Subject: Actuator for our vertical test stage

We build vertical test stages that lift, shake and place a load over a short stroke, all day long. We need a cylindrical voice coil linear actuator for them, about 300 a year. It's a mid-priced component: we watch its cost, but force comes first.

The stroke is 37.3 mm. Upright, with no counterbalance, it must hold a 13 kg payload continuously, and push outward with 140 N continuously anywhere in the stroke and 420 N briefly at mid stroke. Bare, it should reach 1.2 m/s. At rest at the bottom it must bear 436 N on its load face. If power or a lead fails at the top, the load may drop, but nothing may break.

Our amplifier has two output wires and gives 60 V, 6 A continuous and 18 A for 2 s. It limits coil temperature and shorts the coil on a stop. We allow about 81 W of winding loss at 6 A, cold.

The stage clamps a 76 mm cylinder in a heat sink of 0.3 K/W, in a clean, dry room at 25 °C. Its guide keeps the moving part within 0.3 mm of the axis, and it has the position sensor and the outer stop. The metal load plate (2 K/W) takes four M5 and four M3 screws, alternating on a 21 mm circle. Some users will bolt the unit down by four M6 on a 52 mm circle at the closed end, or eight M4 on a 70 mm circle at the open end, at about 0.7 K/W. Tell us what it can hold there.

Limits: 210 mm long retracted, 250 mm extended, 6 kg in all, 1 kg moving. Retracted, the load face must stand at least 15 mm clear of the housing. We need 350 mm of free lead.

We assume you have the usual motion-component shop: machining, grinding, sheet metal, winding and bonding, with suppliers for castings, mouldings, extrusions, magnets and coatings.

## Design

**What 13 kg asks of the coil**

The payload and about 0.9 kg of moving parts weigh 13.9 × 9.81 = 136 N. So the 140 N continuous push is really the holding load, with 3% to spare. At 6 A it takes 140 / 6 = 23.3 N/A, at both ends of the stroke as well as the middle.

First, what moves? Moving magnets would leave the winding still, against the heat sink, with no flexing leads. But this force takes about 0.91 kg of magnet, which leaves 0.09 kg of the 1 kg limit for a carrier and any steel. Magnets moving near steel also pull sideways on the customer's guide. I move the coil: copper on an aluminium holder, between a magnet-lined steel tube and a steel core.

**Getting the flux through a 35.5 mm core**

The simplest lining has one polarity throughout, and all its flux returns through the core's foot. At 2.1 T, well into saturation, a 35.5 mm core of 990 mm² carries 2.08 mWb. With 5.5 turns per millimetre that gives at most 0.00208 × 5,500 = 11.4 N/A, half of what I need. Doubling the flux takes a 50 mm core, and a tube bore under about 57 mm at the same flux density. That leaves 3.4 mm a side for magnets, copper, sleeve and gaps. It doesn't fit.

So I use two rows of opposite polarity. The lower row is 99 mm long, in three rings; half its flux returns through the end plate and half through the upper row, a single 33 mm ring. The core now has two necks, each carrying 2.08 mWb. At the coil's mean diameter of 45 mm that means about 0.30 T under the lower row and 0.45 T under the upper.

The coil has two sections of opposite sense, each 66 mm long with 363 turns. The lower one travels inside a long magnet row, but for its last 4 mm fully out; the upper one is long and travels past a short row. At mid stroke the lower gives 363 × 0.142 m × 0.30 T = 15 N/A, and the half of the upper that is under magnets gives 12 N/A. Fully in, 20 mm of the upper section lies under the lower row and pushes the wrong way. Counting the coil's own pull on the steel, I estimate 141, 167 and 140 N at 6 A, fully in, mid stroke and fully out. This needs a force test.

From the axis outward the stack is: core 35.5 mm, 0.5 mm gap, 1 mm sleeve, 0.1 mm tape, six layers of wire, a 0.78 mm gap, magnets of 53 mm bore and 5.35 mm thickness, 0.15 mm of epoxy, and a 6 mm tube wall. The wall carries its flux at 1.6 T. The guide's 0.3 mm leaves 0.2 mm of the gap for building errors, and each spigot uses 0.04 mm of that. If the coil still touches, the holder's aluminium touches first, because the copper stands further from the magnets.

**One wire, two directions**

The wire is 1.0 mm enamelled copper: 103 m, 2.26 ohms cold and 3.15 at 120 °C. At 18 A it takes 57 V hot, just inside the 60 V supply, so thinner wire is out. Both sections are one unbroken length. It crosses the rib between them through an 8 mm gate and hooks round the gate's wall, which reverses its sense. No joint lies under a winding, and both ends come out at the head. There they are soldered to silicone leads in sleeved splices and potted in a slot 13 mm deep. The leads leave the side 10 mm under the load face. In service the stage clamps them in a free loop.

A glass-epoxy holder would have no eddy currents, but it would hardly carry heat to the load plate. I take 6061-T6, and slit the sleeve lengthwise to cut the eddy drag. The slit is taped over. At 420 N the sleeve sees 420 / 116 mm² = 3.6 MPa.

**When the current stops**

With the coil shorted, a load let go at the top sinks past mid stroke at less than 136 × 3.15 / 28² = 0.55 m/s, where braking would balance its weight. With a broken lead it falls freely: 136 N over 44 mm is 6 J. An EPDM buffer in the top of the core takes that in an estimated 7 mm, at 2.1 kN. After 8 mm the holder would meet the core's rim. Even then the coil's foot is 0.5 mm above the floor of its well in the end plate, and the head 0.5 mm above the magnets' step. Air leaves through the holder's centre bore and two side holes, and from the well through a groove in the base.

**Making it, and closing it against its own pull**

At 300 a year, castings or drawn shells would still need machining on every fit, so I turn and mill from stock. Plate, tube and core are mild steel S235, nickel plated. The tube starts as seamless tube. Its 61 mm mouth leaves a lip under which the upper magnets stop. A turned aluminium spacer separates the rows and keys the upper ring. The holder's winding seats are turned while the bar is solid; the cup is then drilled undersize and bored, so the 1 mm sleeve only carries light cuts. It is hard anodised. The buffer is sawn from extruded tube. Magnets (N48UH), screws, dowels, tape and splices are bought.

The magnets go into the tube from below: upper ring, spacer, three lower rings, all bonded. The core is screwed to the plate. The tube must then come down over it against a strong pull, so a bridge on the rim rides on a screw in an M10 thread in the core, with a plastic sleeve centring the magnets. The 7.5 mm spigot enters before the dowel. Eight M2.5 screws close the joint. With the tube clamped they carry the buffer's 2.1 kN, which is 262 N or 77 MPa each. The spigot shuts the magnets in even if their bond fails. The buffer is bonded in, and the wound coil slides in last. For service the coil lifts straight out, and the same jack raises the tube.

**Against the brief**

- Stroke 37.3 mm: met.
- 13 kg held and 140 N throughout: to be tested. The estimate just reaches it fully out, and only in the heat-sink clamp with the metal load plate. The force with the weakest magnets and widest gaps must be worked out before release, and magnets or winding resized if it falls short. Inward force fully in is lower, about 124 N.
- Other mounts: I estimate 5.4 A by the base, which holds 13 kg only near mid stroke, and 4.8 A by the open end, just short of the 4.9 A needed even there. At 23.3 N/A that is 126 and 112 N, so anywhere in the stroke it holds about 11.9 and 10.5 kg.
- 420 N at mid stroke: to be tested. The estimate is 420 N with nothing to spare, so it needs the same sum. A hot coil leaves 3 V for back EMF, or about 0.1 m/s. I expect 374 N fully in and 347 N fully out.
- 1.2 m/s bare: to be tested. Back EMF is 28 × 1.2 = 34 V, which leaves 26 V for current and drag.
- Winding loss: met, 6² × 2.26 = 81 W.
- 436 N at rest: met. It puts 1.2 MPa on the buffer, which gives an estimated 2.5 mm of its 8.
- Power or lead failure: to be tested by dropping the full payload. Only 1 mm of the buffer's 8 is left, so its softening when hot and its lasting set must be worked out first.
- All-day shaking: not shown. The leads' flexing life must be worked out for the stage's loop, then tested.
- 76 mm clamp and all three screw circles: met.
- Length: met, 190 mm in and 227.3 mm out.
- Mass: met at about 5.1 kg, though over the 4.8 kg I budgeted. The moving part is 0.9 kg.
- Load face: met, 20 mm clear, or about 17.5 mm under 436 N.
- Leads: met, about 420 mm each.
- Guide error of 0.3 mm: to be tested. The nominal sizes leave 0.12 mm at the core after the play of both spigots, and the core's squareness and the sleeve's roundness must fit into that. I still have to add up those tolerances, with heat growth.
- Cost: not costed. The magnets and the holder's many operations are where I'd look first.

Three more weak spots stay open. The gap is open, so steel dust will find the magnets; I must ask the customer whether the stage can shroud it. At 18 A on hot magnets the reverse field comes within about a tenth of their limit, which must be recalculated for the hottest magnet. The terminal slot is tight for soldering and pouring, and must be lengthened if a trial fails.

design.py (build123d, millimetres) builds the pieces and their assembly, and ends with product, the parts list, where each made piece names the folder of its shop programs. Its other words: bodies: what moves as one, the first standing still; joins: how the copies of a body hold; joints: a tree, each at 0 in the pose drawn; stops: copies that meet at the end of a range; cables: drawn only; order: each copy with the way it comes from, and how far; show: about six seconds of the product at work; comes_out: pulls right out; hosted: borne by the machine named in part_of; part_of: the larger machine; in_place: wound, tied or threaded where it sits; yearly: how many are made in a year; spec: the ratings, loads, sizes and flows of such a product; drives: what moves each axis; tools: tool points with their payload.

FILE: design.py
"""Cylindrical moving-coil (voice coil) linear actuator: 76 mm across, 37.3 mm stroke."""

import math

from build123d import *


STROKE = 37.3
FIELD_TURN = 5
EDGE = 0.3  # edge break
LEAD_IN = 0.5  # chamfer on bores and spigots
ROOT = 0.4  # radius at turned shoulders
PILOT_PLAY = 0.08  # off each spigot; fits and threads are masked for plating
POINT = 140  # drill point angle
PITCH = {2.5: 0.45, 3: 0.5, 4: 0.7, 5: 0.8, 6: 1.0, 10: 1.5}  # ISO metric coarse threads
TAP_RUN = 3  # pitches that a blind hole is drilled past its thread
MOUTH = 0.1  # a tapped hole's countersink, beyond the thread
RUNNING_GAP = 0.5  # a side, inside and outside the coil

# Housing tube
HOUSING_D = 76
TUBE_BORE = 61  # at the mouth
TUBE_L = 155
LINING_D, LIP_L = 64, 10.5  # the magnets' bore, and the lip at the mouth that keeps them in
RIM_HOLES, RIM_PCD, RIM_M = 8, 70, 4  # mounting holes, ISO M4
RIM_DEPTH = 8

# Magnets, from the lip down: one ring with south inward, a spacer, three rings with north inward
ARCS, ARC_ANGLE = 6, 56
MOUTH_BORE = 55  # of the south arcs' thin tongues, which pass between lip and head
MAGNET_BORE, MAGNET_L = 53, 33
MAGNET_EDGE = 0.4
MAGNET_SUNK = 0.5  # under the rim
NORTH_RINGS, NORTH_ANGLE = 3, 59  # these arcs close to a ring, and so place each other
BOND = 0.15  # toughened epoxy behind each arc, kept to this by glass beads in it
SPACER_L = 14.5
KEY_W, KEY_H = 1.7, 8  # the spacer's keys stand in the gaps between the south arcs
LIP_FOOT = TUBE_L - LIP_L
SOUTH_FOOT = TUBE_L - MAGNET_SUNK - MAGNET_L
NORTH_TOP = SOUTH_FOOT - SPACER_L
NORTH_FOOT = NORTH_TOP - NORTH_RINGS * MAGNET_L

# End plate
PLATE_T = 15
END_PLAY = 0.5  # between the spigot and the lowest magnets, which it shuts in
SPIGOT_D, SPIGOT_H = LINING_D - PILOT_PLAY, NORTH_FOOT - END_PLAY  # finds the tube before the dowel does
PLATE_TOP = PLATE_T + SPIGOT_H
WELL_D, WELL_Z = 56, 12  # takes the coil's foot when the buffer gives
NOTCH_W, NOTCH_H, NOTCH_AT = 6, 4, 255
DRAIN_D, DRAIN_R = 4, 24  # vents the well into the notch
TUBE_SCREWS, TUBE_PCD, TUBE_M, TUBE_SCREW_L, TUBE_DEPTH = 8, 69, 2.5, 16, 6.5
CORE_SCREWS, CORE_PCD, CORE_M, CORE_SCREW_L, CORE_DEPTH = 4, 24, 5, 16, 11.5
FOOT_HOLES, FOOT_PCD, FOOT_M, FOOT_DEPTH = 4, 52, 6, 7  # mounting holes, ISO M6
CORE_SCREWS_AT = NOTCH_AT + 180 / CORE_SCREWS
CAP_HEAD = {2.5: (4.5, 2.5, 2), 5: (8.5, 5, 4)}  # ISO 4762: head diameter, head height, key
COUNTERBORE = {2.5: (2.9, 5, 4), 5: (5.5, 10, 5.5)}  # clearance hole, counterbore, its depth
DOWEL_D, DOWEL_L = 3, 10  # ISO 2338 m6
DOWEL_TIGHT, DOWEL_IN = 2.98, 6  # reamed in the plate for a press fit, and its depth
DOWEL_PILOT, DOWEL_PILOT_DEPTH = 2.8, 7.5
DOWEL_SLIP, DOWEL_SLIP_DEPTH = 3.2, 5  # in tube and core
TUBE_DOWEL_PCD, TUBE_DOWEL_AT = (HOUSING_D + LINING_D) / 2, 180 / TUBE_SCREWS
CORE_DOWEL_AT = NOTCH_AT - 180

# Core and buffer
CORE_D, CORE_L = 35.5, 158
SOCKET_D, SOCKET_DEPTH = 14, 5.5  # in the plate
PILOT_D, PILOT_L = SOCKET_D - PILOT_PLAY, 5
CENTRE_HOLE = 6  # in the pilot
NOSE_D, NOSE_L = 34.5, 10.5  # leads the coil on, and enters the narrower end of its cup
POCKET_D, POCKET_WALL = 31.5, 7  # room for the buffer to bulge, where the core carries little flux
POCKET_FLOOR_D, POCKET_DEPTH = 24.5, 12  # centres the buffer
JACK_M, JACK_DEPTH = 10, 12  # ISO M10 in the pocket's floor, for the screw that lowers and lifts the magnet tube
BUFFER_D, BUFFER_BORE, BUFFER_T = 24, 10, 20

# Coil holder
HOLDER_D = 54
HOLDER_PROUD = 20  # above the rim, fully in
COIL_D = MAGNET_BORE - 2 * RUNNING_GAP  # flange and rib
FLANGE_L, SEAT_L, RIB_L, HEAD_L = 2, 66.5, 12.5, 22  # from the open end
HOLDER_L = FLANGE_L + 2 * SEAT_L + RIB_L + HEAD_L
SLEEVE_WALL = 1
CUP_BORE = CORE_D + 2 * RUNNING_GAP
CUP_END_D, CUP_END_L = NOSE_D + 2 * RUNNING_GAP, 9  # inside the head the cup stays as drilled; the sleeve is bored
SEAT_D = CUP_BORE + 2 * SLEEVE_WALL
SEAT_FEET = (FLANGE_L, FLANGE_L + SEAT_L + RIB_L)
CENTRE_BORE = 10
LOAD_HOLES, LOAD_PCD = 4, 21
LOAD_THREADS = ((5, 8, 0), (3, 6, 45))  # ISO M5 and M3 in turn: thread, depth, angle of the first
SLOT_R, SLOT_W, SLOT_SPAN = 22.75, 6.5, 90  # span between its end centres
SLOT_DEPTH = 13
VENT_D, VENT_DROP, VENTS_AT = 4, 15.5, (246, 294)  # drop: under the face
VENT_DEPTH = (HOLDER_D - CUP_END_D + VENT_D) / 2
LEAD_HOLE, LEAD_DROP, RED_AT, BLACK_AT = 2, 10, 45, -35  # each lead fills its hole, and so keeps the resin in
SLIT_W, SLIT_SHORT = 2, 3  # cuts the sleeve's eddy currents, and has its end centres so far from flange and head; no wire lies in it
GATE_W, GATE_CORNER, GATE_FLOOR = 8, 2, 19.4  # the wire crosses the rib along this gate's walls; its floor from the axis
PASSAGE_D, START_PASSAGE, FINISH_PASSAGE = 2, (20.6, -42), (24.9, 35)  # radius, angle: from the upper winding's end into the slot

# Winding, terminals and leads
TAPE_T, CHEEK_T = 0.1, 0.25  # polyimide on the seats; on the four shoulders and in the gate
WIRE_D, WIRE_PITCH, LAYERS = 1, 1.062, 6  # IEC 60317-13 grade 1, class 200: bare, and at its largest over the enamel
WINDING_L = SEAT_L - 2 * CHEEK_T
WINDING_BORE = SEAT_D + 2 * TAPE_T
WINDING_D = WINDING_BORE + 2 * LAYERS * WIRE_PITCH
SLEEVING_D, SLEEVING_L = 2.1, 10  # stretched over a tail; it is squeezed in its passage, and seals it
SPLICE_D, SPLICE_L, SPLICE_MOUTH = 2.8, 8, 1.5  # a terminal, and how far its sleeve laps each wire
SPLICE_R, SPLICE_TURN = 21.3, 22  # its middle: radius, and angle from its lead's hole
RED_SPLICE_H, BLACK_SPLICE_H = 4, 2.5  # above the slot's floor
LEAD_D = 2  # 0.75 mm2 fine-stranded copper in silicone
WIRE_ROOM = 0.15  # the wires' channels in the potting are so much wider than they

# The tails' way along the slot: radius, angle, height above its floor. Each is long enough to be soldered above the face
START_WAY = [(20.6, -30, 5), (21.3, -10, 5.4)]
FINISH_WAY = [(24.9, 26, 4), (24.7, 17, 3.6)]

# The leads' way from the holder's side down to the hank, and twice round it
RED_WAY = [
    (21.5, 22, 180), (24.5, 28, 178.5), (35, 31, 168), (45, 30, 153), (51, 27.5, 133), (53, 26.5, 114),
    (55, 29.5, 97.5), (54, 28, 86.5), (50.5, 24.5, 78), (48.5, 16, 73), (46.5, 10, 67.5), (38, 12, 56),
    (36.5, 24, 58), (43, 28, 67), (48, 26.5, 72.5), (54.5, 27, 80), (59, 30.5, 89), (66, 30.5, 100),
    (71, 23.5, 102.5), (72.5, 16.5, 98.5), (69, 13.5, 90), (63, 16.5, 82.5), (56, 19, 75.5), (51, 16.5, 67),
    (47, 15.5, 58), (41, 24, 51), (40, 32.5, 56.5), (44.5, 33.5, 69.5), (53.5, 31, 81.5), (57, 34.5, 86),
    (63, 38, 92), (71.5, 33.5, 95.5), (71.5, 24, 94), (66, 20, 90), (59, 21.5, 83.5), (54.5, 23.5, 76.5),
    (49, 22.5, 67.5), (46.5, 24, 60),
]
BLACK_WAY = [
    (27, -17.5, 180), (32.5, -15.5, 180.5), (37.5, -9, 179), (41, -2, 170), (44, 2, 142), (51.5, 21, 106.5),
    (55, 26, 88), (53, 23, 78.5), (50.5, 15.5, 71), (47, 8.5, 63.5), (39.5, 11.5, 52.5), (37.5, 23, 54),
    (42.5, 27.5, 62), (49, 26, 70), (56, 26.5, 78), (61, 30.5, 83.5), (68.5, 30, 93.5), (69.5, 20, 97),
    (65.5, 14.5, 93.5), (58.5, 15, 85.5), (54.5, 21, 75), (53, 19, 64), (46.5, 19.5, 54.5), (37.5, 29.5, 56),
    (39, 33, 65.5), (47.5, 29, 75), (53.5, 29, 78.5), (60.5, 34, 87.5), (66.5, 34.5, 97.5), (72, 26.5, 101),
    (72.5, 18, 95), (66, 17.5, 84.5), (60, 21, 79), (55.5, 23, 74), (50.5, 25, 65),
]
TIE_AT, TIE_AXIS, TIE_ACROSS = (54, 25, 78), (7, -1, 7), (3, -7, -4)
BUNDLE_L, BUNDLE_W = 17, 7  # the hank's section under the tie
TIE_W, TIE_T = 2.5, 1.2

# Heights above the floor, fully in
RIM_Z = PLATE_T + TUBE_L
BUFFER_Z = WELL_Z + CORE_L - POCKET_DEPTH
FACE_Z = RIM_Z + HOLDER_PROUD
HOLDER_Z = FACE_Z - HOLDER_L
CUP_DEPTH = BUFFER_Z + BUFFER_T - HOLDER_Z  # the cup's floor rests on the buffer
SLOT_FLOOR_Z = FACE_Z - SLOT_DEPTH
WINDING_TOP_Z = FACE_Z - HEAD_L - CHEEK_T
RIB_TOP_Z = HOLDER_Z + SEAT_FEET[1]
RIB_FOOT_Z = RIB_TOP_Z - RIB_L
GATE_AT = SEAT_FEET[1] - RIB_L / 2  # its middle, on the holder
SLIT_ENDS = (FLANGE_L + SLIT_SHORT, HOLDER_L - HEAD_L - SLIT_SHORT)  # centres, on the holder

UP = (Align.CENTER, Align.CENTER, Align.MIN)
DOWN = (Align.CENTER, Align.CENTER, Align.MAX)


def polar(radius, angle, z=0):
    return (radius * math.cos(math.radians(angle)), radius * math.sin(math.radians(angle)), z)


def point_length(d):
    return d / 2 / math.tan(math.radians(POINT / 2))


def drill_depth(m, depth):
    return depth + TAP_RUN * PITCH[m]


def drilled(d, depth):
    """A blind hole with its drill point, from z = 0 down."""
    with BuildPart(mode=Mode.PRIVATE) as hole:
        with BuildSketch(Plane.XZ):
            Polygon((0, 0), (0, -depth - point_length(d)), (d / 2, -depth), (d / 2, 0), align=None)
        revolve(axis=Axis.Z)
    return hole.part


def tapped(m, depth):
    """A blind tapped hole with its countersink and tap drill, from z = 0 down."""
    with BuildPart(mode=Mode.PRIVATE) as hole:
        add(drilled(m - PITCH[m], drill_depth(m, depth)))
        Cylinder(m / 2, depth, align=DOWN)
        Cone(m / 2, m / 2 + MOUTH, MOUTH, align=DOWN)
    return hole.part


def ring_of(pcd, count, z, start=0, below=False):
    """Places on a bolt circle, looking up, or down from an underside."""
    return [Location(polar(pcd / 2, start + 360 * k / count, z), (180 * below, 0, 0)) for k in range(count)]


def circles(part, d, *heights):
    """The round edges of that diameter at those heights."""
    return [e for e in part.edges().filter_by(GeomType.CIRCLE)
            if abs(2 * e.radius - d) < 1e-4 and any(abs(e.arc_center.Z - z) < 1e-4 for z in heights)]


def make_housing_tube():
    with BuildPart() as tube:
        Cylinder(HOUSING_D / 2, TUBE_L, align=UP)
        Hole(TUBE_BORE / 2)
        # The magnets go in from the plate's end, up to the lip
        Cylinder(LINING_D / 2, LIP_FOOT, align=UP, mode=Mode.SUBTRACT)
        chamfer(circles(tube, LINING_D, 0), LEAD_IN)
        chamfer(circles(tube, TUBE_BORE, LIP_FOOT, TUBE_L) + circles(tube, HOUSING_D, 0, TUBE_L), EDGE)
        with Locations(ring_of(RIM_PCD, RIM_HOLES, TUBE_L)):
            add(tapped(RIM_M, RIM_DEPTH), mode=Mode.SUBTRACT)
        with Locations(ring_of(TUBE_PCD, TUBE_SCREWS, 0, below=True)):
            add(tapped(TUBE_M, TUBE_DEPTH), mode=Mode.SUBTRACT)
        with Locations(ring_of(TUBE_DOWEL_PCD, 1, 0, TUBE_DOWEL_AT, below=True)):
            add(drilled(DOWEL_SLIP, DOWEL_SLIP_DEPTH), mode=Mode.SUBTRACT)
            Cone(DOWEL_SLIP / 2, DOWEL_SLIP / 2 + EDGE, EDGE, align=DOWN, mode=Mode.SUBTRACT)
    return tube.part


DOWEL_PLACES = (polar(TUBE_DOWEL_PCD / 2, TUBE_DOWEL_AT, PLATE_T), polar(CORE_PCD / 2, CORE_DOWEL_AT, WELL_Z))


def make_end_plate():
    with BuildPart() as plate:
        Cylinder(HOUSING_D / 2, PLATE_T, align=UP)
        Cylinder(SPIGOT_D / 2, PLATE_TOP, align=UP)
        # The well, and in its floor the core's socket
        with Locations((0, 0, WELL_Z)):
            Cylinder(WELL_D / 2, PLATE_TOP - WELL_Z, align=UP, mode=Mode.SUBTRACT)
            Cylinder(SOCKET_D / 2, SOCKET_DEPTH, align=DOWN, mode=Mode.SUBTRACT)
        fillet(circles(plate, SPIGOT_D, PLATE_T) + circles(plate, WELL_D, WELL_Z) + circles(plate, SOCKET_D, WELL_Z - SOCKET_DEPTH), ROOT)
        chamfer(circles(plate, SPIGOT_D, PLATE_TOP) + circles(plate, SOCKET_D, WELL_Z), LEAD_IN)
        chamfer(circles(plate, HOUSING_D, 0, PLATE_T) + circles(plate, WELL_D, PLATE_TOP), EDGE)
        # Vent groove, which shows as the notch in the edge
        with BuildSketch():
            with Locations(polar((DRAIN_R + HOUSING_D) / 2, NOTCH_AT)):
                SlotCenterToCenter(HOUSING_D - DRAIN_R, NOTCH_W, rotation=NOTCH_AT)
        extrude(amount=NOTCH_H, mode=Mode.SUBTRACT)
        with Locations(polar(DRAIN_R, NOTCH_AT)):
            Hole(DRAIN_D / 2)
        for m, places in ((TUBE_M, ring_of(TUBE_PCD, TUBE_SCREWS, 0, below=True)),
                          (CORE_M, ring_of(CORE_PCD, CORE_SCREWS, 0, CORE_SCREWS_AT, below=True))):
            hole, bore, depth = COUNTERBORE[m]
            with Locations(places):
                CounterBoreHole(hole / 2, bore / 2, depth)
        with Locations(ring_of(FOOT_PCD, FOOT_HOLES, 0, CORE_SCREWS_AT, below=True)):
            add(tapped(FOOT_M, FOOT_DEPTH), mode=Mode.SUBTRACT)
        with Locations(*DOWEL_PLACES):
            add(drilled(DOWEL_PILOT, DOWEL_PILOT_DEPTH), mode=Mode.SUBTRACT)
            Cylinder(DOWEL_TIGHT / 2, DOWEL_IN, align=DOWN, mode=Mode.SUBTRACT)
            Cone(DOWEL_TIGHT / 2, DOWEL_TIGHT / 2 + EDGE, EDGE, align=DOWN, mode=Mode.SUBTRACT)
    return plate.part


def make_core():
    with BuildPart() as core:
        Cylinder(CORE_D / 2, CORE_L - NOSE_L, align=UP)
        with Locations((0, 0, CORE_L - NOSE_L)):
            Cone(CORE_D / 2, NOSE_D / 2, 2 * LEAD_IN, align=UP)
            Cylinder(NOSE_D / 2, NOSE_L, align=UP)
        Cylinder(PILOT_D / 2, PILOT_L, align=DOWN)
        with Locations((0, 0, -PILOT_L)):
            Cone(CENTRE_HOLE / 2, 0, CENTRE_HOLE / 2, align=UP, mode=Mode.SUBTRACT)
        # The buffer's pocket, and the jack thread in its floor
        with Locations((0, 0, CORE_L)):
            Cylinder(POCKET_D / 2, POCKET_WALL, align=DOWN, mode=Mode.SUBTRACT)
        with Locations((0, 0, CORE_L - POCKET_DEPTH)):
            Cone(POCKET_FLOOR_D / 2, POCKET_D / 2, POCKET_DEPTH - POCKET_WALL, align=UP, mode=Mode.SUBTRACT)
            add(tapped(JACK_M, JACK_DEPTH), mode=Mode.SUBTRACT)
        fillet(circles(core, PILOT_D, 0), ROOT)
        chamfer(circles(core, NOSE_D, CORE_L) + circles(core, PILOT_D, -PILOT_L), LEAD_IN)
        chamfer(circles(core, CORE_D, 0) + circles(core, POCKET_D, CORE_L), EDGE)
        with Locations(ring_of(CORE_PCD, CORE_SCREWS, 0, CORE_SCREWS_AT, below=True)):
            add(tapped(CORE_M, CORE_DEPTH), mode=Mode.SUBTRACT)
        with Locations(ring_of(CORE_PCD, 1, 0, CORE_DOWEL_AT, below=True)):
            add(drilled(DOWEL_SLIP, DOWEL_SLIP_DEPTH), mode=Mode.SUBTRACT)
            Cone(DOWEL_SLIP / 2, DOWEL_SLIP / 2 + EDGE, EDGE, align=DOWN, mode=Mode.SUBTRACT)
    return core.part


def ring(outside, bore, length):
    with BuildPart() as part:
        with BuildSketch():
            Circle(outside / 2)
            Circle(bore / 2, mode=Mode.SUBTRACT)
        extrude(amount=length)
    return part.part


def make_buffer():
    """It stops the payload's fall through the whole stroke (6 J) in 7 mm, at 2.1 kN; after 8 mm the cup's floor meets the core's rim."""
    return ring(BUFFER_D, BUFFER_BORE, BUFFER_T)


def seat_rooms(bore, outside, cheek=0):
    """The two rings between flange, rib and head, each short of its shoulders by cheek."""
    with BuildPart(mode=Mode.PRIVATE) as rooms:
        with BuildSketch(Plane.XZ):
            with Locations([(bore / 2, z + cheek) for z in SEAT_FEET]):
                Rectangle((outside - bore) / 2, SEAT_L - 2 * cheek, align=Align.MIN)
        revolve(axis=Axis.Z)
    return rooms.part


def gate_room(lining=0):
    """The gate through the rib, inside a lining of that thickness, with round corners for the wire to turn on."""
    with BuildPart(mode=Mode.PRIVATE) as room:
        with BuildSketch(Plane((GATE_FLOOR + lining, 0, GATE_AT), x_dir=(0, 1, 0), z_dir=(1, 0, 0))):
            Rectangle(GATE_W + 3 * GATE_CORNER, RIB_L + 2 * GATE_CORNER)
            with Locations((-GATE_W, 0), (GATE_W, 0)):
                RectangleRounded(GATE_W + 2 * lining, RIB_L + 2 * lining, GATE_CORNER + lining, mode=Mode.SUBTRACT)
        extrude(amount=COIL_D / 2)
    return room.part


def make_insulation():
    """Tape on both seats and over the slit, up all four shoulders and through the gate; z = 0 at the holder's open end."""
    with BuildPart() as tape:
        add(seat_rooms(SEAT_D, HOLDER_D))
        add(gate_room())
        Cylinder(WINDING_D / 2, HOLDER_L, align=UP, mode=Mode.INTERSECT)
        add(seat_rooms(WINDING_BORE, HOLDER_D, CHEEK_T), mode=Mode.SUBTRACT)
        add(gate_room(CHEEK_T), mode=Mode.SUBTRACT)
        with Locations([polar(*place, WINDING_TOP_Z - HOLDER_Z) for place in (START_PASSAGE, FINISH_PASSAGE)]):
            Cylinder(SLEEVING_D / 2, CHEEK_T, align=UP, mode=Mode.SUBTRACT)
    return tape.part


def make_winding():
    """One coil section of 363 turns in six layers, 0.28 under flange and rib at the wire's largest size."""
    return ring(WINDING_D, WINDING_BORE, WINDING_L)


def make_north_magnet():
    with BuildPart() as magnet:
        with BuildSketch(Plane.XZ.rotated((0, 0, -NORTH_ANGLE / 2))):
            with Locations((MAGNET_BORE / 2, 0)):
                Rectangle((LINING_D - MAGNET_BORE) / 2 - BOND, MAGNET_L, align=Align.MIN)
        revolve(axis=Axis.Z, revolution_arc=NORTH_ANGLE)
        fillet(magnet.edges(), MAGNET_EDGE)
    return magnet.part


def make_south_magnet():
    """Its shoulder stops under the tube's lip, and its tongue shows in the mouth."""
    with BuildPart() as magnet:
        with BuildSketch(Plane.XZ.rotated((0, 0, -ARC_ANGLE / 2))):
            with Locations((MAGNET_BORE / 2, 0)):
                Rectangle((LINING_D - MAGNET_BORE) / 2 - BOND, LIP_FOOT - SOUTH_FOOT, align=Align.MIN)
            with Locations((MOUTH_BORE / 2, 0)):
                Rectangle((TUBE_BORE - MOUTH_BORE) / 2 - BOND, MAGNET_L, align=Align.MIN)
        revolve(axis=Axis.Z, revolution_arc=ARC_ANGLE)
        fillet(magnet.edges(), MAGNET_EDGE)
    return magnet.part


def make_magnet_spacer():
    with BuildPart() as spacer:
        add(ring(LINING_D - 2 * BOND, MAGNET_BORE, SPACER_L + KEY_H))
        rims = spacer.edges().filter_by(GeomType.CIRCLE)
        chamfer(rims, EDGE)
        with BuildSketch(Plane.XY.offset(SPACER_L)):
            Circle(LINING_D)
            with PolarLocations(0, ARCS):
                Rectangle(LINING_D, KEY_W, align=(Align.MIN, Align.CENTER), mode=Mode.SUBTRACT)
        extrude(amount=KEY_H, mode=Mode.SUBTRACT)
    return spacer.part


def slot_outline():
    with BuildSketch(mode=Mode.PRIVATE) as outline:
        with BuildLine():
            middle = CenterArc((0, 0), SLOT_R, -SLOT_SPAN / 2, SLOT_SPAN)
        SlotArc(middle, SLOT_W)
    return outline.sketch


def side_plane(angle, z):
    """On the holder's side, looking outward."""
    return Plane(polar(HOLDER_D / 2, angle, z), z_dir=polar(1, angle))


def make_coil_holder():
    floor, shoulder = HOLDER_L - SLOT_DEPTH, HOLDER_L - HEAD_L
    with BuildPart() as holder:
        Cylinder(COIL_D / 2, shoulder, align=UP)
        with Locations((0, 0, shoulder)):
            Cylinder(HOLDER_D / 2, HEAD_L, align=UP)
        add(seat_rooms(SEAT_D, HOLDER_D + EDGE), mode=Mode.SUBTRACT)
        # Cup and centre bore
        Cylinder(CUP_END_D / 2, CUP_DEPTH, align=UP, mode=Mode.SUBTRACT)
        Cylinder(CUP_BORE / 2, CUP_DEPTH - CUP_END_L, align=UP, mode=Mode.SUBTRACT)
        Hole(CENTRE_BORE / 2)
        chamfer(circles(holder, COIL_D, 0) + circles(holder, CUP_BORE, 0) + circles(holder, HOLDER_D, shoulder), LEAD_IN)
        chamfer(circles(holder, HOLDER_D, HOLDER_L) + circles(holder, CENTRE_BORE, HOLDER_L), EDGE)
        for m, depth, start in LOAD_THREADS:
            with Locations(ring_of(LOAD_PCD, LOAD_HOLES, HOLDER_L, start)):
                add(tapped(m, depth), mode=Mode.SUBTRACT)
        # Terminal slot, and a passage for each tail; both lie outside the cup's wall
        with BuildSketch(Plane.XY.offset(floor)):
            add(slot_outline())
        extrude(amount=SLOT_DEPTH, mode=Mode.SUBTRACT)
        with Locations([polar(*place, floor) for place in (START_PASSAGE, FINISH_PASSAGE)]):
            Cylinder(PASSAGE_D / 2, floor - shoulder, align=DOWN, mode=Mode.SUBTRACT)
        # Gate through the rib, and the slit along the sleeve
        add(gate_room(), mode=Mode.SUBTRACT)
        with BuildSketch(Plane.YZ.offset(CUP_BORE / 2 - SLIT_W / 2)):
            with Locations((0, sum(SLIT_ENDS) / 2)):
                SlotCenterToCenter(SLIT_ENDS[1] - SLIT_ENDS[0], SLIT_W, rotation=90)
        extrude(amount=HOLDER_D / 2, mode=Mode.SUBTRACT)
        # Vents into the cup, lead holes into the slot
        with Locations([side_plane(angle, HOLDER_L - VENT_DROP) for angle in VENTS_AT]):
            Cylinder(VENT_D / 2, VENT_DEPTH, align=DOWN, mode=Mode.SUBTRACT)
        with Locations([side_plane(angle, HOLDER_L - LEAD_DROP) for angle in (RED_AT, BLACK_AT)]):
            Cylinder(LEAD_HOLE / 2, HOLDER_D / 2 - SLOT_R, align=DOWN, mode=Mode.SUBTRACT)
            Cone(LEAD_HOLE / 2, LEAD_HOLE / 2 + EDGE, EDGE, align=DOWN, mode=Mode.SUBTRACT)
    return holder.part


def make_tail_sleeving():
    return ring(SLEEVING_D, WIRE_PITCH, SLEEVING_L)


def make_terminal():
    """A sleeved splice, as soldered: the lead goes in at +z, the winding's tail at -z."""
    with BuildPart() as terminal:
        Cylinder(SPLICE_D / 2, SPLICE_L)
        with Locations((0, 0, SPLICE_L / 2)):
            Cylinder(LEAD_D / 2, SPLICE_MOUTH, align=DOWN, mode=Mode.SUBTRACT)
        with Locations((0, 0, -SPLICE_L / 2)):
            Cylinder(WIRE_PITCH / 2, SPLICE_MOUTH, align=UP, mode=Mode.SUBTRACT)
    return terminal.part


# Each pole of the coil: its lead's hole, its terminal's height, its tail's passage and way
RED = (RED_AT, RED_SPLICE_H, START_PASSAGE, START_WAY)
BLACK = (BLACK_AT, BLACK_SPLICE_H, FINISH_PASSAGE, FINISH_WAY)


def splice_plane(pole, floor):
    """A terminal's middle in a slot with its floor at that height, looking toward its lead's hole."""
    angle, height, _, _ = pole
    side = math.copysign(1, angle)
    middle = angle - side * SPLICE_TURN
    return Plane(polar(SPLICE_R, middle, floor + height), z_dir=polar(side, middle + 90))


def laid(points, headings):
    """A wire's smooth way through the points, with those headings."""
    pulls = [0.37 * (b - a).length for a, b in zip(points, points[1:])]
    return Wire([Edge.make_bezier(a, a + u * pull, b - v * pull, b) for a, b, u, v, pull in zip(points, points[1:], headings, headings[1:], pulls)])


def lead_in_slot(pole, floor):
    """From the terminal's mouth round into the lead's hole."""
    splice, angle = splice_plane(pole, floor), pole[0]
    hole = Vector(polar(HOLDER_D / 2, angle, floor + SLOT_DEPTH - LEAD_DROP))
    return laid([splice.offset(SPLICE_L / 2).origin, hole], [splice.z_dir, Vector(polar(1, angle))])


def tail_in_slot(pole, floor):
    """From the end of its sleeving along the slot to the terminal's mouth."""
    splice, (lead_at, _, passage, way) = splice_plane(pole, floor), pole
    start = Vector(polar(*passage, floor + WINDING_TOP_Z + SLEEVING_L - SLOT_FLOOR_Z))
    points = [Vector(polar(radius, angle, floor + height)) for radius, angle, height in way]
    headings = [Vector(polar(math.copysign(1, lead_at), angle + 90)) for _, angle, _ in way]
    return laid([start, *points, splice.offset(-SPLICE_L / 2).origin], [Vector(0, 0, 1), *headings, splice.z_dir])


def make_potting():
    """Epoxy as cured in the slot, round the sleeving, terminals and wires; z = 0 on the slot's floor."""
    with BuildPart() as potting:
        extrude(slot_outline(), amount=SLOT_DEPTH)
        with Locations([polar(*place, WINDING_TOP_Z - SLOT_FLOOR_Z) for place in (START_PASSAGE, FINISH_PASSAGE)]):
            Cylinder(SLEEVING_D / 2, SLEEVING_L, align=UP, mode=Mode.SUBTRACT)
        for pole in (RED, BLACK):
            with Locations(splice_plane(pole, 0)):
                Cylinder(SPLICE_D / 2, SPLICE_L, mode=Mode.SUBTRACT)
            for d, way in ((LEAD_D, lead_in_slot(pole, 0)), (WIRE_PITCH, tail_in_slot(pole, 0))):
                with BuildSketch(Plane(way @ 0, z_dir=way % 0)) as wire:
                    Circle((d + WIRE_ROOM) / 2)
                sweep(wire.sketch, way, mode=Mode.SUBTRACT)
    return potting.part


def make_bundle_tie():
    """A rubber band, as it sits round the hank."""
    with BuildPart() as tie:
        with BuildSketch():
            SlotOverall(BUNDLE_L + 2 * TIE_T, BUNDLE_W + 2 * TIE_T)
            SlotOverall(BUNDLE_L, BUNDLE_W, mode=Mode.SUBTRACT)
        extrude(amount=TIE_W / 2, both=True)
        rims = tie.edges().group_by(Axis.Z)
        fillet(rims[0] + rims[-1], TIE_T / 3)
    return tie.part


def make_cap_screw(m, length):
    head_d, head_h, key = CAP_HEAD[m]
    with BuildPart() as screw:
        Cylinder(head_d / 2, head_h, align=UP)
        Cylinder(m / 2, length, align=DOWN)
        chamfer(circles(screw, head_d, head_h) + circles(screw, m, -length), m / 10)
        with BuildSketch(Plane.XY.offset(head_h)):
            RegularPolygon(key / 2, 6, major_radius=False)
        extrude(amount=-0.55 * head_h, mode=Mode.SUBTRACT)
    return screw.part


def make_dowel():
    with BuildPart() as dowel:
        Cylinder(DOWEL_D / 2, DOWEL_L, align=UP)
        chamfer(dowel.edges().filter_by(GeomType.CIRCLE), EDGE)
    return dowel.part


def magnet_ring(z):
    return [Location((0, 0, PLATE_T + z), (0, 0, 360 * (k + 0.5) / ARCS)) for k in range(ARCS)]


if __name__ == "__main__":
    field = Location((0, 0, 0), (0, 0, FIELD_TURN))
    north_magnet, south_magnet, dowel = make_north_magnet(), make_south_magnet(), make_dowel()
    winding, sleeving, terminal = make_winding(), make_tail_sleeving(), make_terminal()
    tube_screw, core_screw = make_cap_screw(TUBE_M, TUBE_SCREW_L), make_cap_screw(CORE_M, CORE_SCREW_L)
    north_places = [place for k in range(NORTH_RINGS) for place in magnet_ring(NORTH_TOP - (k + 1) * MAGNET_L)]
    tube_screw_places = ring_of(TUBE_PCD, TUBE_SCREWS, COUNTERBORE[TUBE_M][2], below=True)
    core_screw_places = ring_of(CORE_PCD, CORE_SCREWS, COUNTERBORE[CORE_M][2], CORE_SCREWS_AT, below=True)
    assembly = Compound(children=[
        field * make_end_plate(),  # End plate-1
        field * Location((0, 0, PLATE_T)) * make_housing_tube(),  # Housing tube-1
        field * Location((0, 0, WELL_Z)) * make_core(),  # Core-1
        Location((0, 0, BUFFER_Z)) * make_buffer(),  # Buffer-1
        *[field * place * north_magnet for place in north_places],  # North magnet
        field * Location((0, 0, PLATE_T + NORTH_TOP)) * make_magnet_spacer(),  # Magnet spacer-1
        *[field * place * south_magnet for place in magnet_ring(SOUTH_FOOT)],  # South magnet
        *[field * place * tube_screw for place in tube_screw_places],  # Tube screw
        *[field * place * core_screw for place in core_screw_places],  # Core screw
        *[field * Location((x, y, z - DOWEL_IN)) * dowel for x, y, z in DOWEL_PLACES],  # Dowel
        Location((0, 0, HOLDER_Z)) * make_coil_holder(),  # Coil holder-1
        Location((0, 0, HOLDER_Z)) * make_insulation(),  # Insulation-1
        *[Location((0, 0, HOLDER_Z + foot + CHEEK_T)) * winding for foot in SEAT_FEET],  # Winding
        *[Location(polar(*place, WINDING_TOP_Z)) * sleeving for place in (START_PASSAGE, FINISH_PASSAGE)],  # Tail sleeving
        *[splice_plane(pole, SLOT_FLOOR_Z).location * terminal for pole in (RED, BLACK)],  # Terminal
        Location((0, 0, SLOT_FLOOR_Z)) * make_potting(),  # Potting-1
        Plane(TIE_AT, TIE_ACROSS, TIE_AXIS).location * make_bundle_tie(),  # Bundle tie-1
    ])


def copies(name, last, first=1):
    return [f"{name}-{k}" for k in range(first, last + 1)]


def cable(d, finish, way):
    return {"d": d, "finish": finish, "through": [["coil", list(point), list(heading)] for point, heading in way]}


def along(way, steps):
    return [(way @ (k / steps), way % (k / steps)) for k in range(steps + 1)]


def lead(pole, way, finish):
    """From its terminal out through the holder's side, then smoothly along its way."""
    splice, inside = splice_plane(pole, SLOT_FLOOR_Z), along(lead_in_slot(pole, SLOT_FLOOR_Z), 2)
    points = [inside[-1][0], *[Vector(p) for p in way]]
    headings = [(b - a).normalized() * (c - b).length + (c - b).normalized() * (b - a).length for a, b, c in zip(points, points[1:], points[2:])]
    outside = [(p, h.normalized()) for p, h in zip(points[1:], [*headings, points[-1] - points[-2]])]
    return cable(LEAD_D, finish, [(splice.offset(SPLICE_L / 2 - SPLICE_MOUTH).origin, splice.z_dir), *inside, *outside])


def tail(pole):
    """An end of the wire, from the upper winding through its sleeving to its terminal."""
    splice = splice_plane(pole, SLOT_FLOOR_Z)
    return cable(WIRE_PITCH, "copper", [(polar(*pole[2], WINDING_TOP_Z), (0, 0, 1)), *along(tail_in_slot(pole, SLOT_FLOOR_Z), 10),
                                        (splice.offset(SPLICE_MOUTH - SPLICE_L / 2).origin, splice.z_dir)])


def crossing(side, lower_layer, upper_layer):
    """The wire along one wall of the gate, from a layer of the lower winding to a layer of the upper."""
    y = side * (GATE_W / 2 - CHEEK_T - WIRE_PITCH / 2 - WIRE_ROOM)
    lower, upper = (max(math.sqrt((WINDING_BORE / 2 + (layer - 0.5) * WIRE_PITCH) ** 2 - y ** 2), GATE_FLOOR + CHEEK_T + WIRE_PITCH / 2 + WIRE_ROOM)
                    for layer in (lower_layer, upper_layer))
    return cable(WIRE_PITCH, "copper", [((lower, y, RIB_FOOT_Z - CHEEK_T), (0, 0, 1)), ((upper, y, RIB_TOP_Z + CHEEK_T), (0, 0, 1))])


NORTH, SOUTH = copies("North magnet", NORTH_RINGS * ARCS), copies("South magnet", ARCS)
MAGNET = f"NdFeB N48UH arc magnet, {MAGNET_BORE} bore x {MAGNET_L}, nickel plated, magnetised radially, pole marked"

product = {
    "name": "Cylindrical voice coil linear actuator",
    "yearly": 300,
    "part_of": "linear stage, whose guide carries the coil holder",
    "pieces": {
        "End plate": {"folder": "end_plate", "material": "mild steel S235", "finish": "nickel"},
        "Housing tube": {"folder": "housing_tube", "material": "mild steel S235", "finish": "nickel"},
        "Core": {"folder": "core", "material": "mild steel S235", "finish": "nickel"},
        "Buffer": {"folder": "buffer", "material": "rubber EPDM", "finish": "black rubber"},  # peroxide cured, 80 Shore A, 150 C
        "Magnet spacer": {"folder": "magnet_spacer", "material": "aluminium 6061-T6", "finish": "aluminium"},
        "Coil holder": {"folder": "coil_holder", "material": "aluminium 6061-T6", "finish": "#5c574d anodised aluminium"},
        "Winding": {"folder": "winding", "material": "copper", "finish": "copper"},
        "North magnet": {"bought": f"{MAGNET}, {NORTH_ANGLE} deg, north inward", "material": "NdFeB", "finish": "nickel", "grams": 40},
        "South magnet": {"bought": f"{MAGNET}, {ARC_ANGLE} deg, stepped, south inward", "material": "NdFeB", "finish": "nickel", "grams": 32},
        "Tube screw": {"bought": f"ISO4762 M{TUBE_M}x{TUBE_SCREW_L}"},
        "Core screw": {"bought": f"ISO4762 M{CORE_M}x{CORE_SCREW_L}"},
        "Dowel": {"bought": f"ISO2338 {DOWEL_D}x{DOWEL_L}"},
        "Insulation": {"bought": "self-adhesive polyimide tape 0.05, class H", "material": "polyimide", "finish": "#c8801e plastic", "grams": 3.5},
        "Tail sleeving": {"bought": "silicone sleeving 1 x 2, class H", "material": "silicone", "finish": "white rubber", "grams": 0.03},
        "Terminal": {"bought": "solder splice terminal, tinned copper ferrule in a PTFE sleeve, 20 A", "material": "PTFE", "finish": "white plastic", "grams": 0.2},
        "Potting": {"bought": "black epoxy potting resin, class H, 180 C", "material": "epoxy resin", "finish": "#1c1d22 plastic", "grams": 5},
        "Bundle tie": {"bought": "rubber band 2.5 x 1.2, 12 across", "material": "rubber NR", "finish": "#e0b020 rubber", "grams": 0.2},
    },
    "bodies": {
        "field": ["End plate-1", "Housing tube-1", "Core-1"],
        "coil": ["Coil holder-1", "Insulation-1", *copies("Winding", 2), *copies("Tail sleeving", 2), *copies("Terminal", 2), "Potting-1", "Bundle tie-1"],
    },
    "joins": [
        *[[magnet, "Housing tube-1", "glue"] for magnet in NORTH + SOUTH],  # toughened epoxy, 150 C; lip and spigot shut the stack in as well
        ["Magnet spacer-1", "Housing tube-1", "glue"],
        *[[screw, "Housing tube-1", "glue"] for screw in copies("Tube screw", TUBE_SCREWS)],
        *[[screw, "Core-1", "glue"] for screw in copies("Core screw", CORE_SCREWS)],
        *[[dowel, "End plate-1", "press"] for dowel in copies("Dowel", 2)],
        ["Buffer-1", "Core-1", "glue"],
        ["Insulation-1", "Coil holder-1", "glue"],
        *[[section, "Insulation-1", "glue"] for section in copies("Winding", 2)],
        *[[sleeving, "Coil holder-1", "press"] for sleeving in copies("Tail sleeving", 2)],
        ["Potting-1", "Coil holder-1", "glue"],
    ],
    # The actuator has no bearing of its own: the stage's guide centres the coil, and off the stage it pulls right out.
    "joints": [{"name": "stroke", "type": "slide", "on": "field", "moves": "coil", "at": [0, 0, RIM_Z], "axis": [0, 0, 1],
                "range": [0, STROKE], "hosted": True, "comes_out": True}],
    "stops": [{"joint": "stroke", "at": 0, "between": ["Coil holder-1", "Buffer-1"]}],
    # Newtons with the magnets at 60 C, fully in / mid stroke / fully out:
    #    6 A pushes 141 / 167 / 140 and pulls 124 / 167 / 159
    #   18 A pushes 374 / 420 / 347 and pulls 322 / 466 / 467
    # Rated is the least push at 6 A anywhere in the stroke; payload and coil weigh 136 N. Peak is the push at 18 A at mid stroke, which takes 57 V hot.
    # Speed is the bare coil's, against 34 V of back EMF and the sleeve's eddy drag.
    "drives": [{"joint": "stroke", "by": ["North magnet-1", "Winding-1"], "rated": 140, "peak": 420, "speed": 1200, "brake": False}],
    "tools": [{"on": "Coil holder-1", "at": [0, 0, FACE_Z], "payload_kg": 13}],
    # Supply: one rail from the stage's four-quadrant current amplifier, +-60 V, 6 A continuous, 18 A for 2 s. It holds the limits: it reads
    # the coil's temperature from its resistance and folds back at 130 C. Its stop circuit cuts the rail and shorts the coil, which brakes the fall.
    # Motor: red lead, Terminal-1, first layer of Winding-2 (upper, clockwise from above), gate, all of Winding-1 (lower, anticlockwise), gate,
    # the other five layers of Winding-2, Terminal-2, black lead. Plus on red drives out.
    # The actuator has no brake, encoder, sensor, fan or board.
    # Leads and tie ride with the coil as delivered; in service the tie comes off and the stage clamps the leads in a free loop
    "cables": [
        lead(RED, RED_WAY, "#c8281e rubber"),
        tail(RED),
        crossing(1, 1, 1),
        crossing(-1, LAYERS, 2),
        tail(BLACK),
        lead(BLACK, BLACK_WAY, "black rubber"),
    ],
    "order": [
        {"put": ["End plate-1"]},
        {"put": copies("Dowel", 2), "from": [0, 0, 1], "travel": 25},
        {"put": ["Core-1"], "from": [0, 0, 1], "travel": 20},
        {"put": copies("Core screw", CORE_SCREWS), "from": [0, 0, -1], "travel": 30},
        # Each ring rides in on a non-magnetic mandrel, which keeps it off the wall until it is home and clamps the stack while the epoxy cures.
        {"group": "magnet tube", "steps": [
            {"put": ["Housing tube-1"]},
            {"put": SOUTH, "from": [0, 0, -1], "travel": 160},
            {"put": ["Magnet spacer-1"], "from": [0, 0, -1], "travel": 135},
            *[{"put": NORTH[k * ARCS:(k + 1) * ARCS], "from": [0, 0, -1], "travel": NORTH_TOP - k * MAGNET_L + 5} for k in range(NORTH_RINGS)],
        ]},
        # An acetal sleeve on the core centres the magnets all the way down. A bridge, bolted to the rim, rides on a screw in the core's jack thread
        # and lowers the tube against its pull; it lifts it again for service. Sleeve and screw then come out through the mouth.
        {"put": ["@magnet tube"], "from": [0, 0, 1], "travel": 160},
        {"put": copies("Tube screw", TUBE_SCREWS), "from": [0, 0, -1], "travel": 25},
        {"put": ["Buffer-1"], "from": [0, 0, 1], "travel": 25},
        # Both sections are one wire, wound on a mandrel. It hooks round a wall of the gate each time it crosses the rib, which turns its sense;
        # so it has no joint, nothing runs under a winding, and both ends come out at the head.
        # Each lead is drawn in through its hole and up out of the slot, soldered to its tail above the face, then drawn back and laid in.
        {"group": "coil", "steps": [
            {"put": ["Coil holder-1"]},
            {"put": ["Insulation-1"], "in_place": "wound"},
            {"put": copies("Tail sleeving", 2), "from": [0, 0, 1], "travel": 25},
            {"put": copies("Winding", 2), "in_place": "wound"},
            {"put": copies("Terminal", 2), "from": [0, 0, 1], "travel": 15},
            {"put": ["Potting-1"], "in_place": "poured"},
        ]},
        {"put": ["@coil"], "from": [0, 0, 1], "travel": 165},
        {"put": ["Bundle tie-1"], "in_place": "opened"},
    ],
    "show": [
        {"move": {"stroke": STROKE}, "seconds": 1.4},
        {"move": {"stroke": 0}, "seconds": 1},
        {"move": {"stroke": STROKE / 2}, "seconds": 0.6},
        *[{"move": {"stroke": STROKE * part}, "seconds": 0.25} for part in (0.75, 0.25) * 4],
        {"move": {"stroke": STROKE}, "seconds": 0.4},
        {"move": {"stroke": 0}, "seconds": 0.8},
    ],
    "spec": {
        "grams": 4800,
        "volts": 60,
        # At 6 A, cold; 113 W at 120 C, which it reaches with the tube clamped in a heat sink of 0.3 K/W and a metal load on the holder.
        # On a mount of 0.7 K/W it bears 5.4 A by its foot and 4.8 A by its rim; standing free, 3 A.
        "watts": 81,
        "loads": [{"on": "Coil holder-1", "newtons": 436, "way": [0, 0, -1], "at": [0, 0, FACE_Z]}],
        "mates": [["Coil holder-1", f"PCD {LOAD_PCD}"], ["Housing tube-1", f"PCD {RIM_PCD}"], ["End plate-1", f"PCD {FOOT_PCD}"]],
    },
}
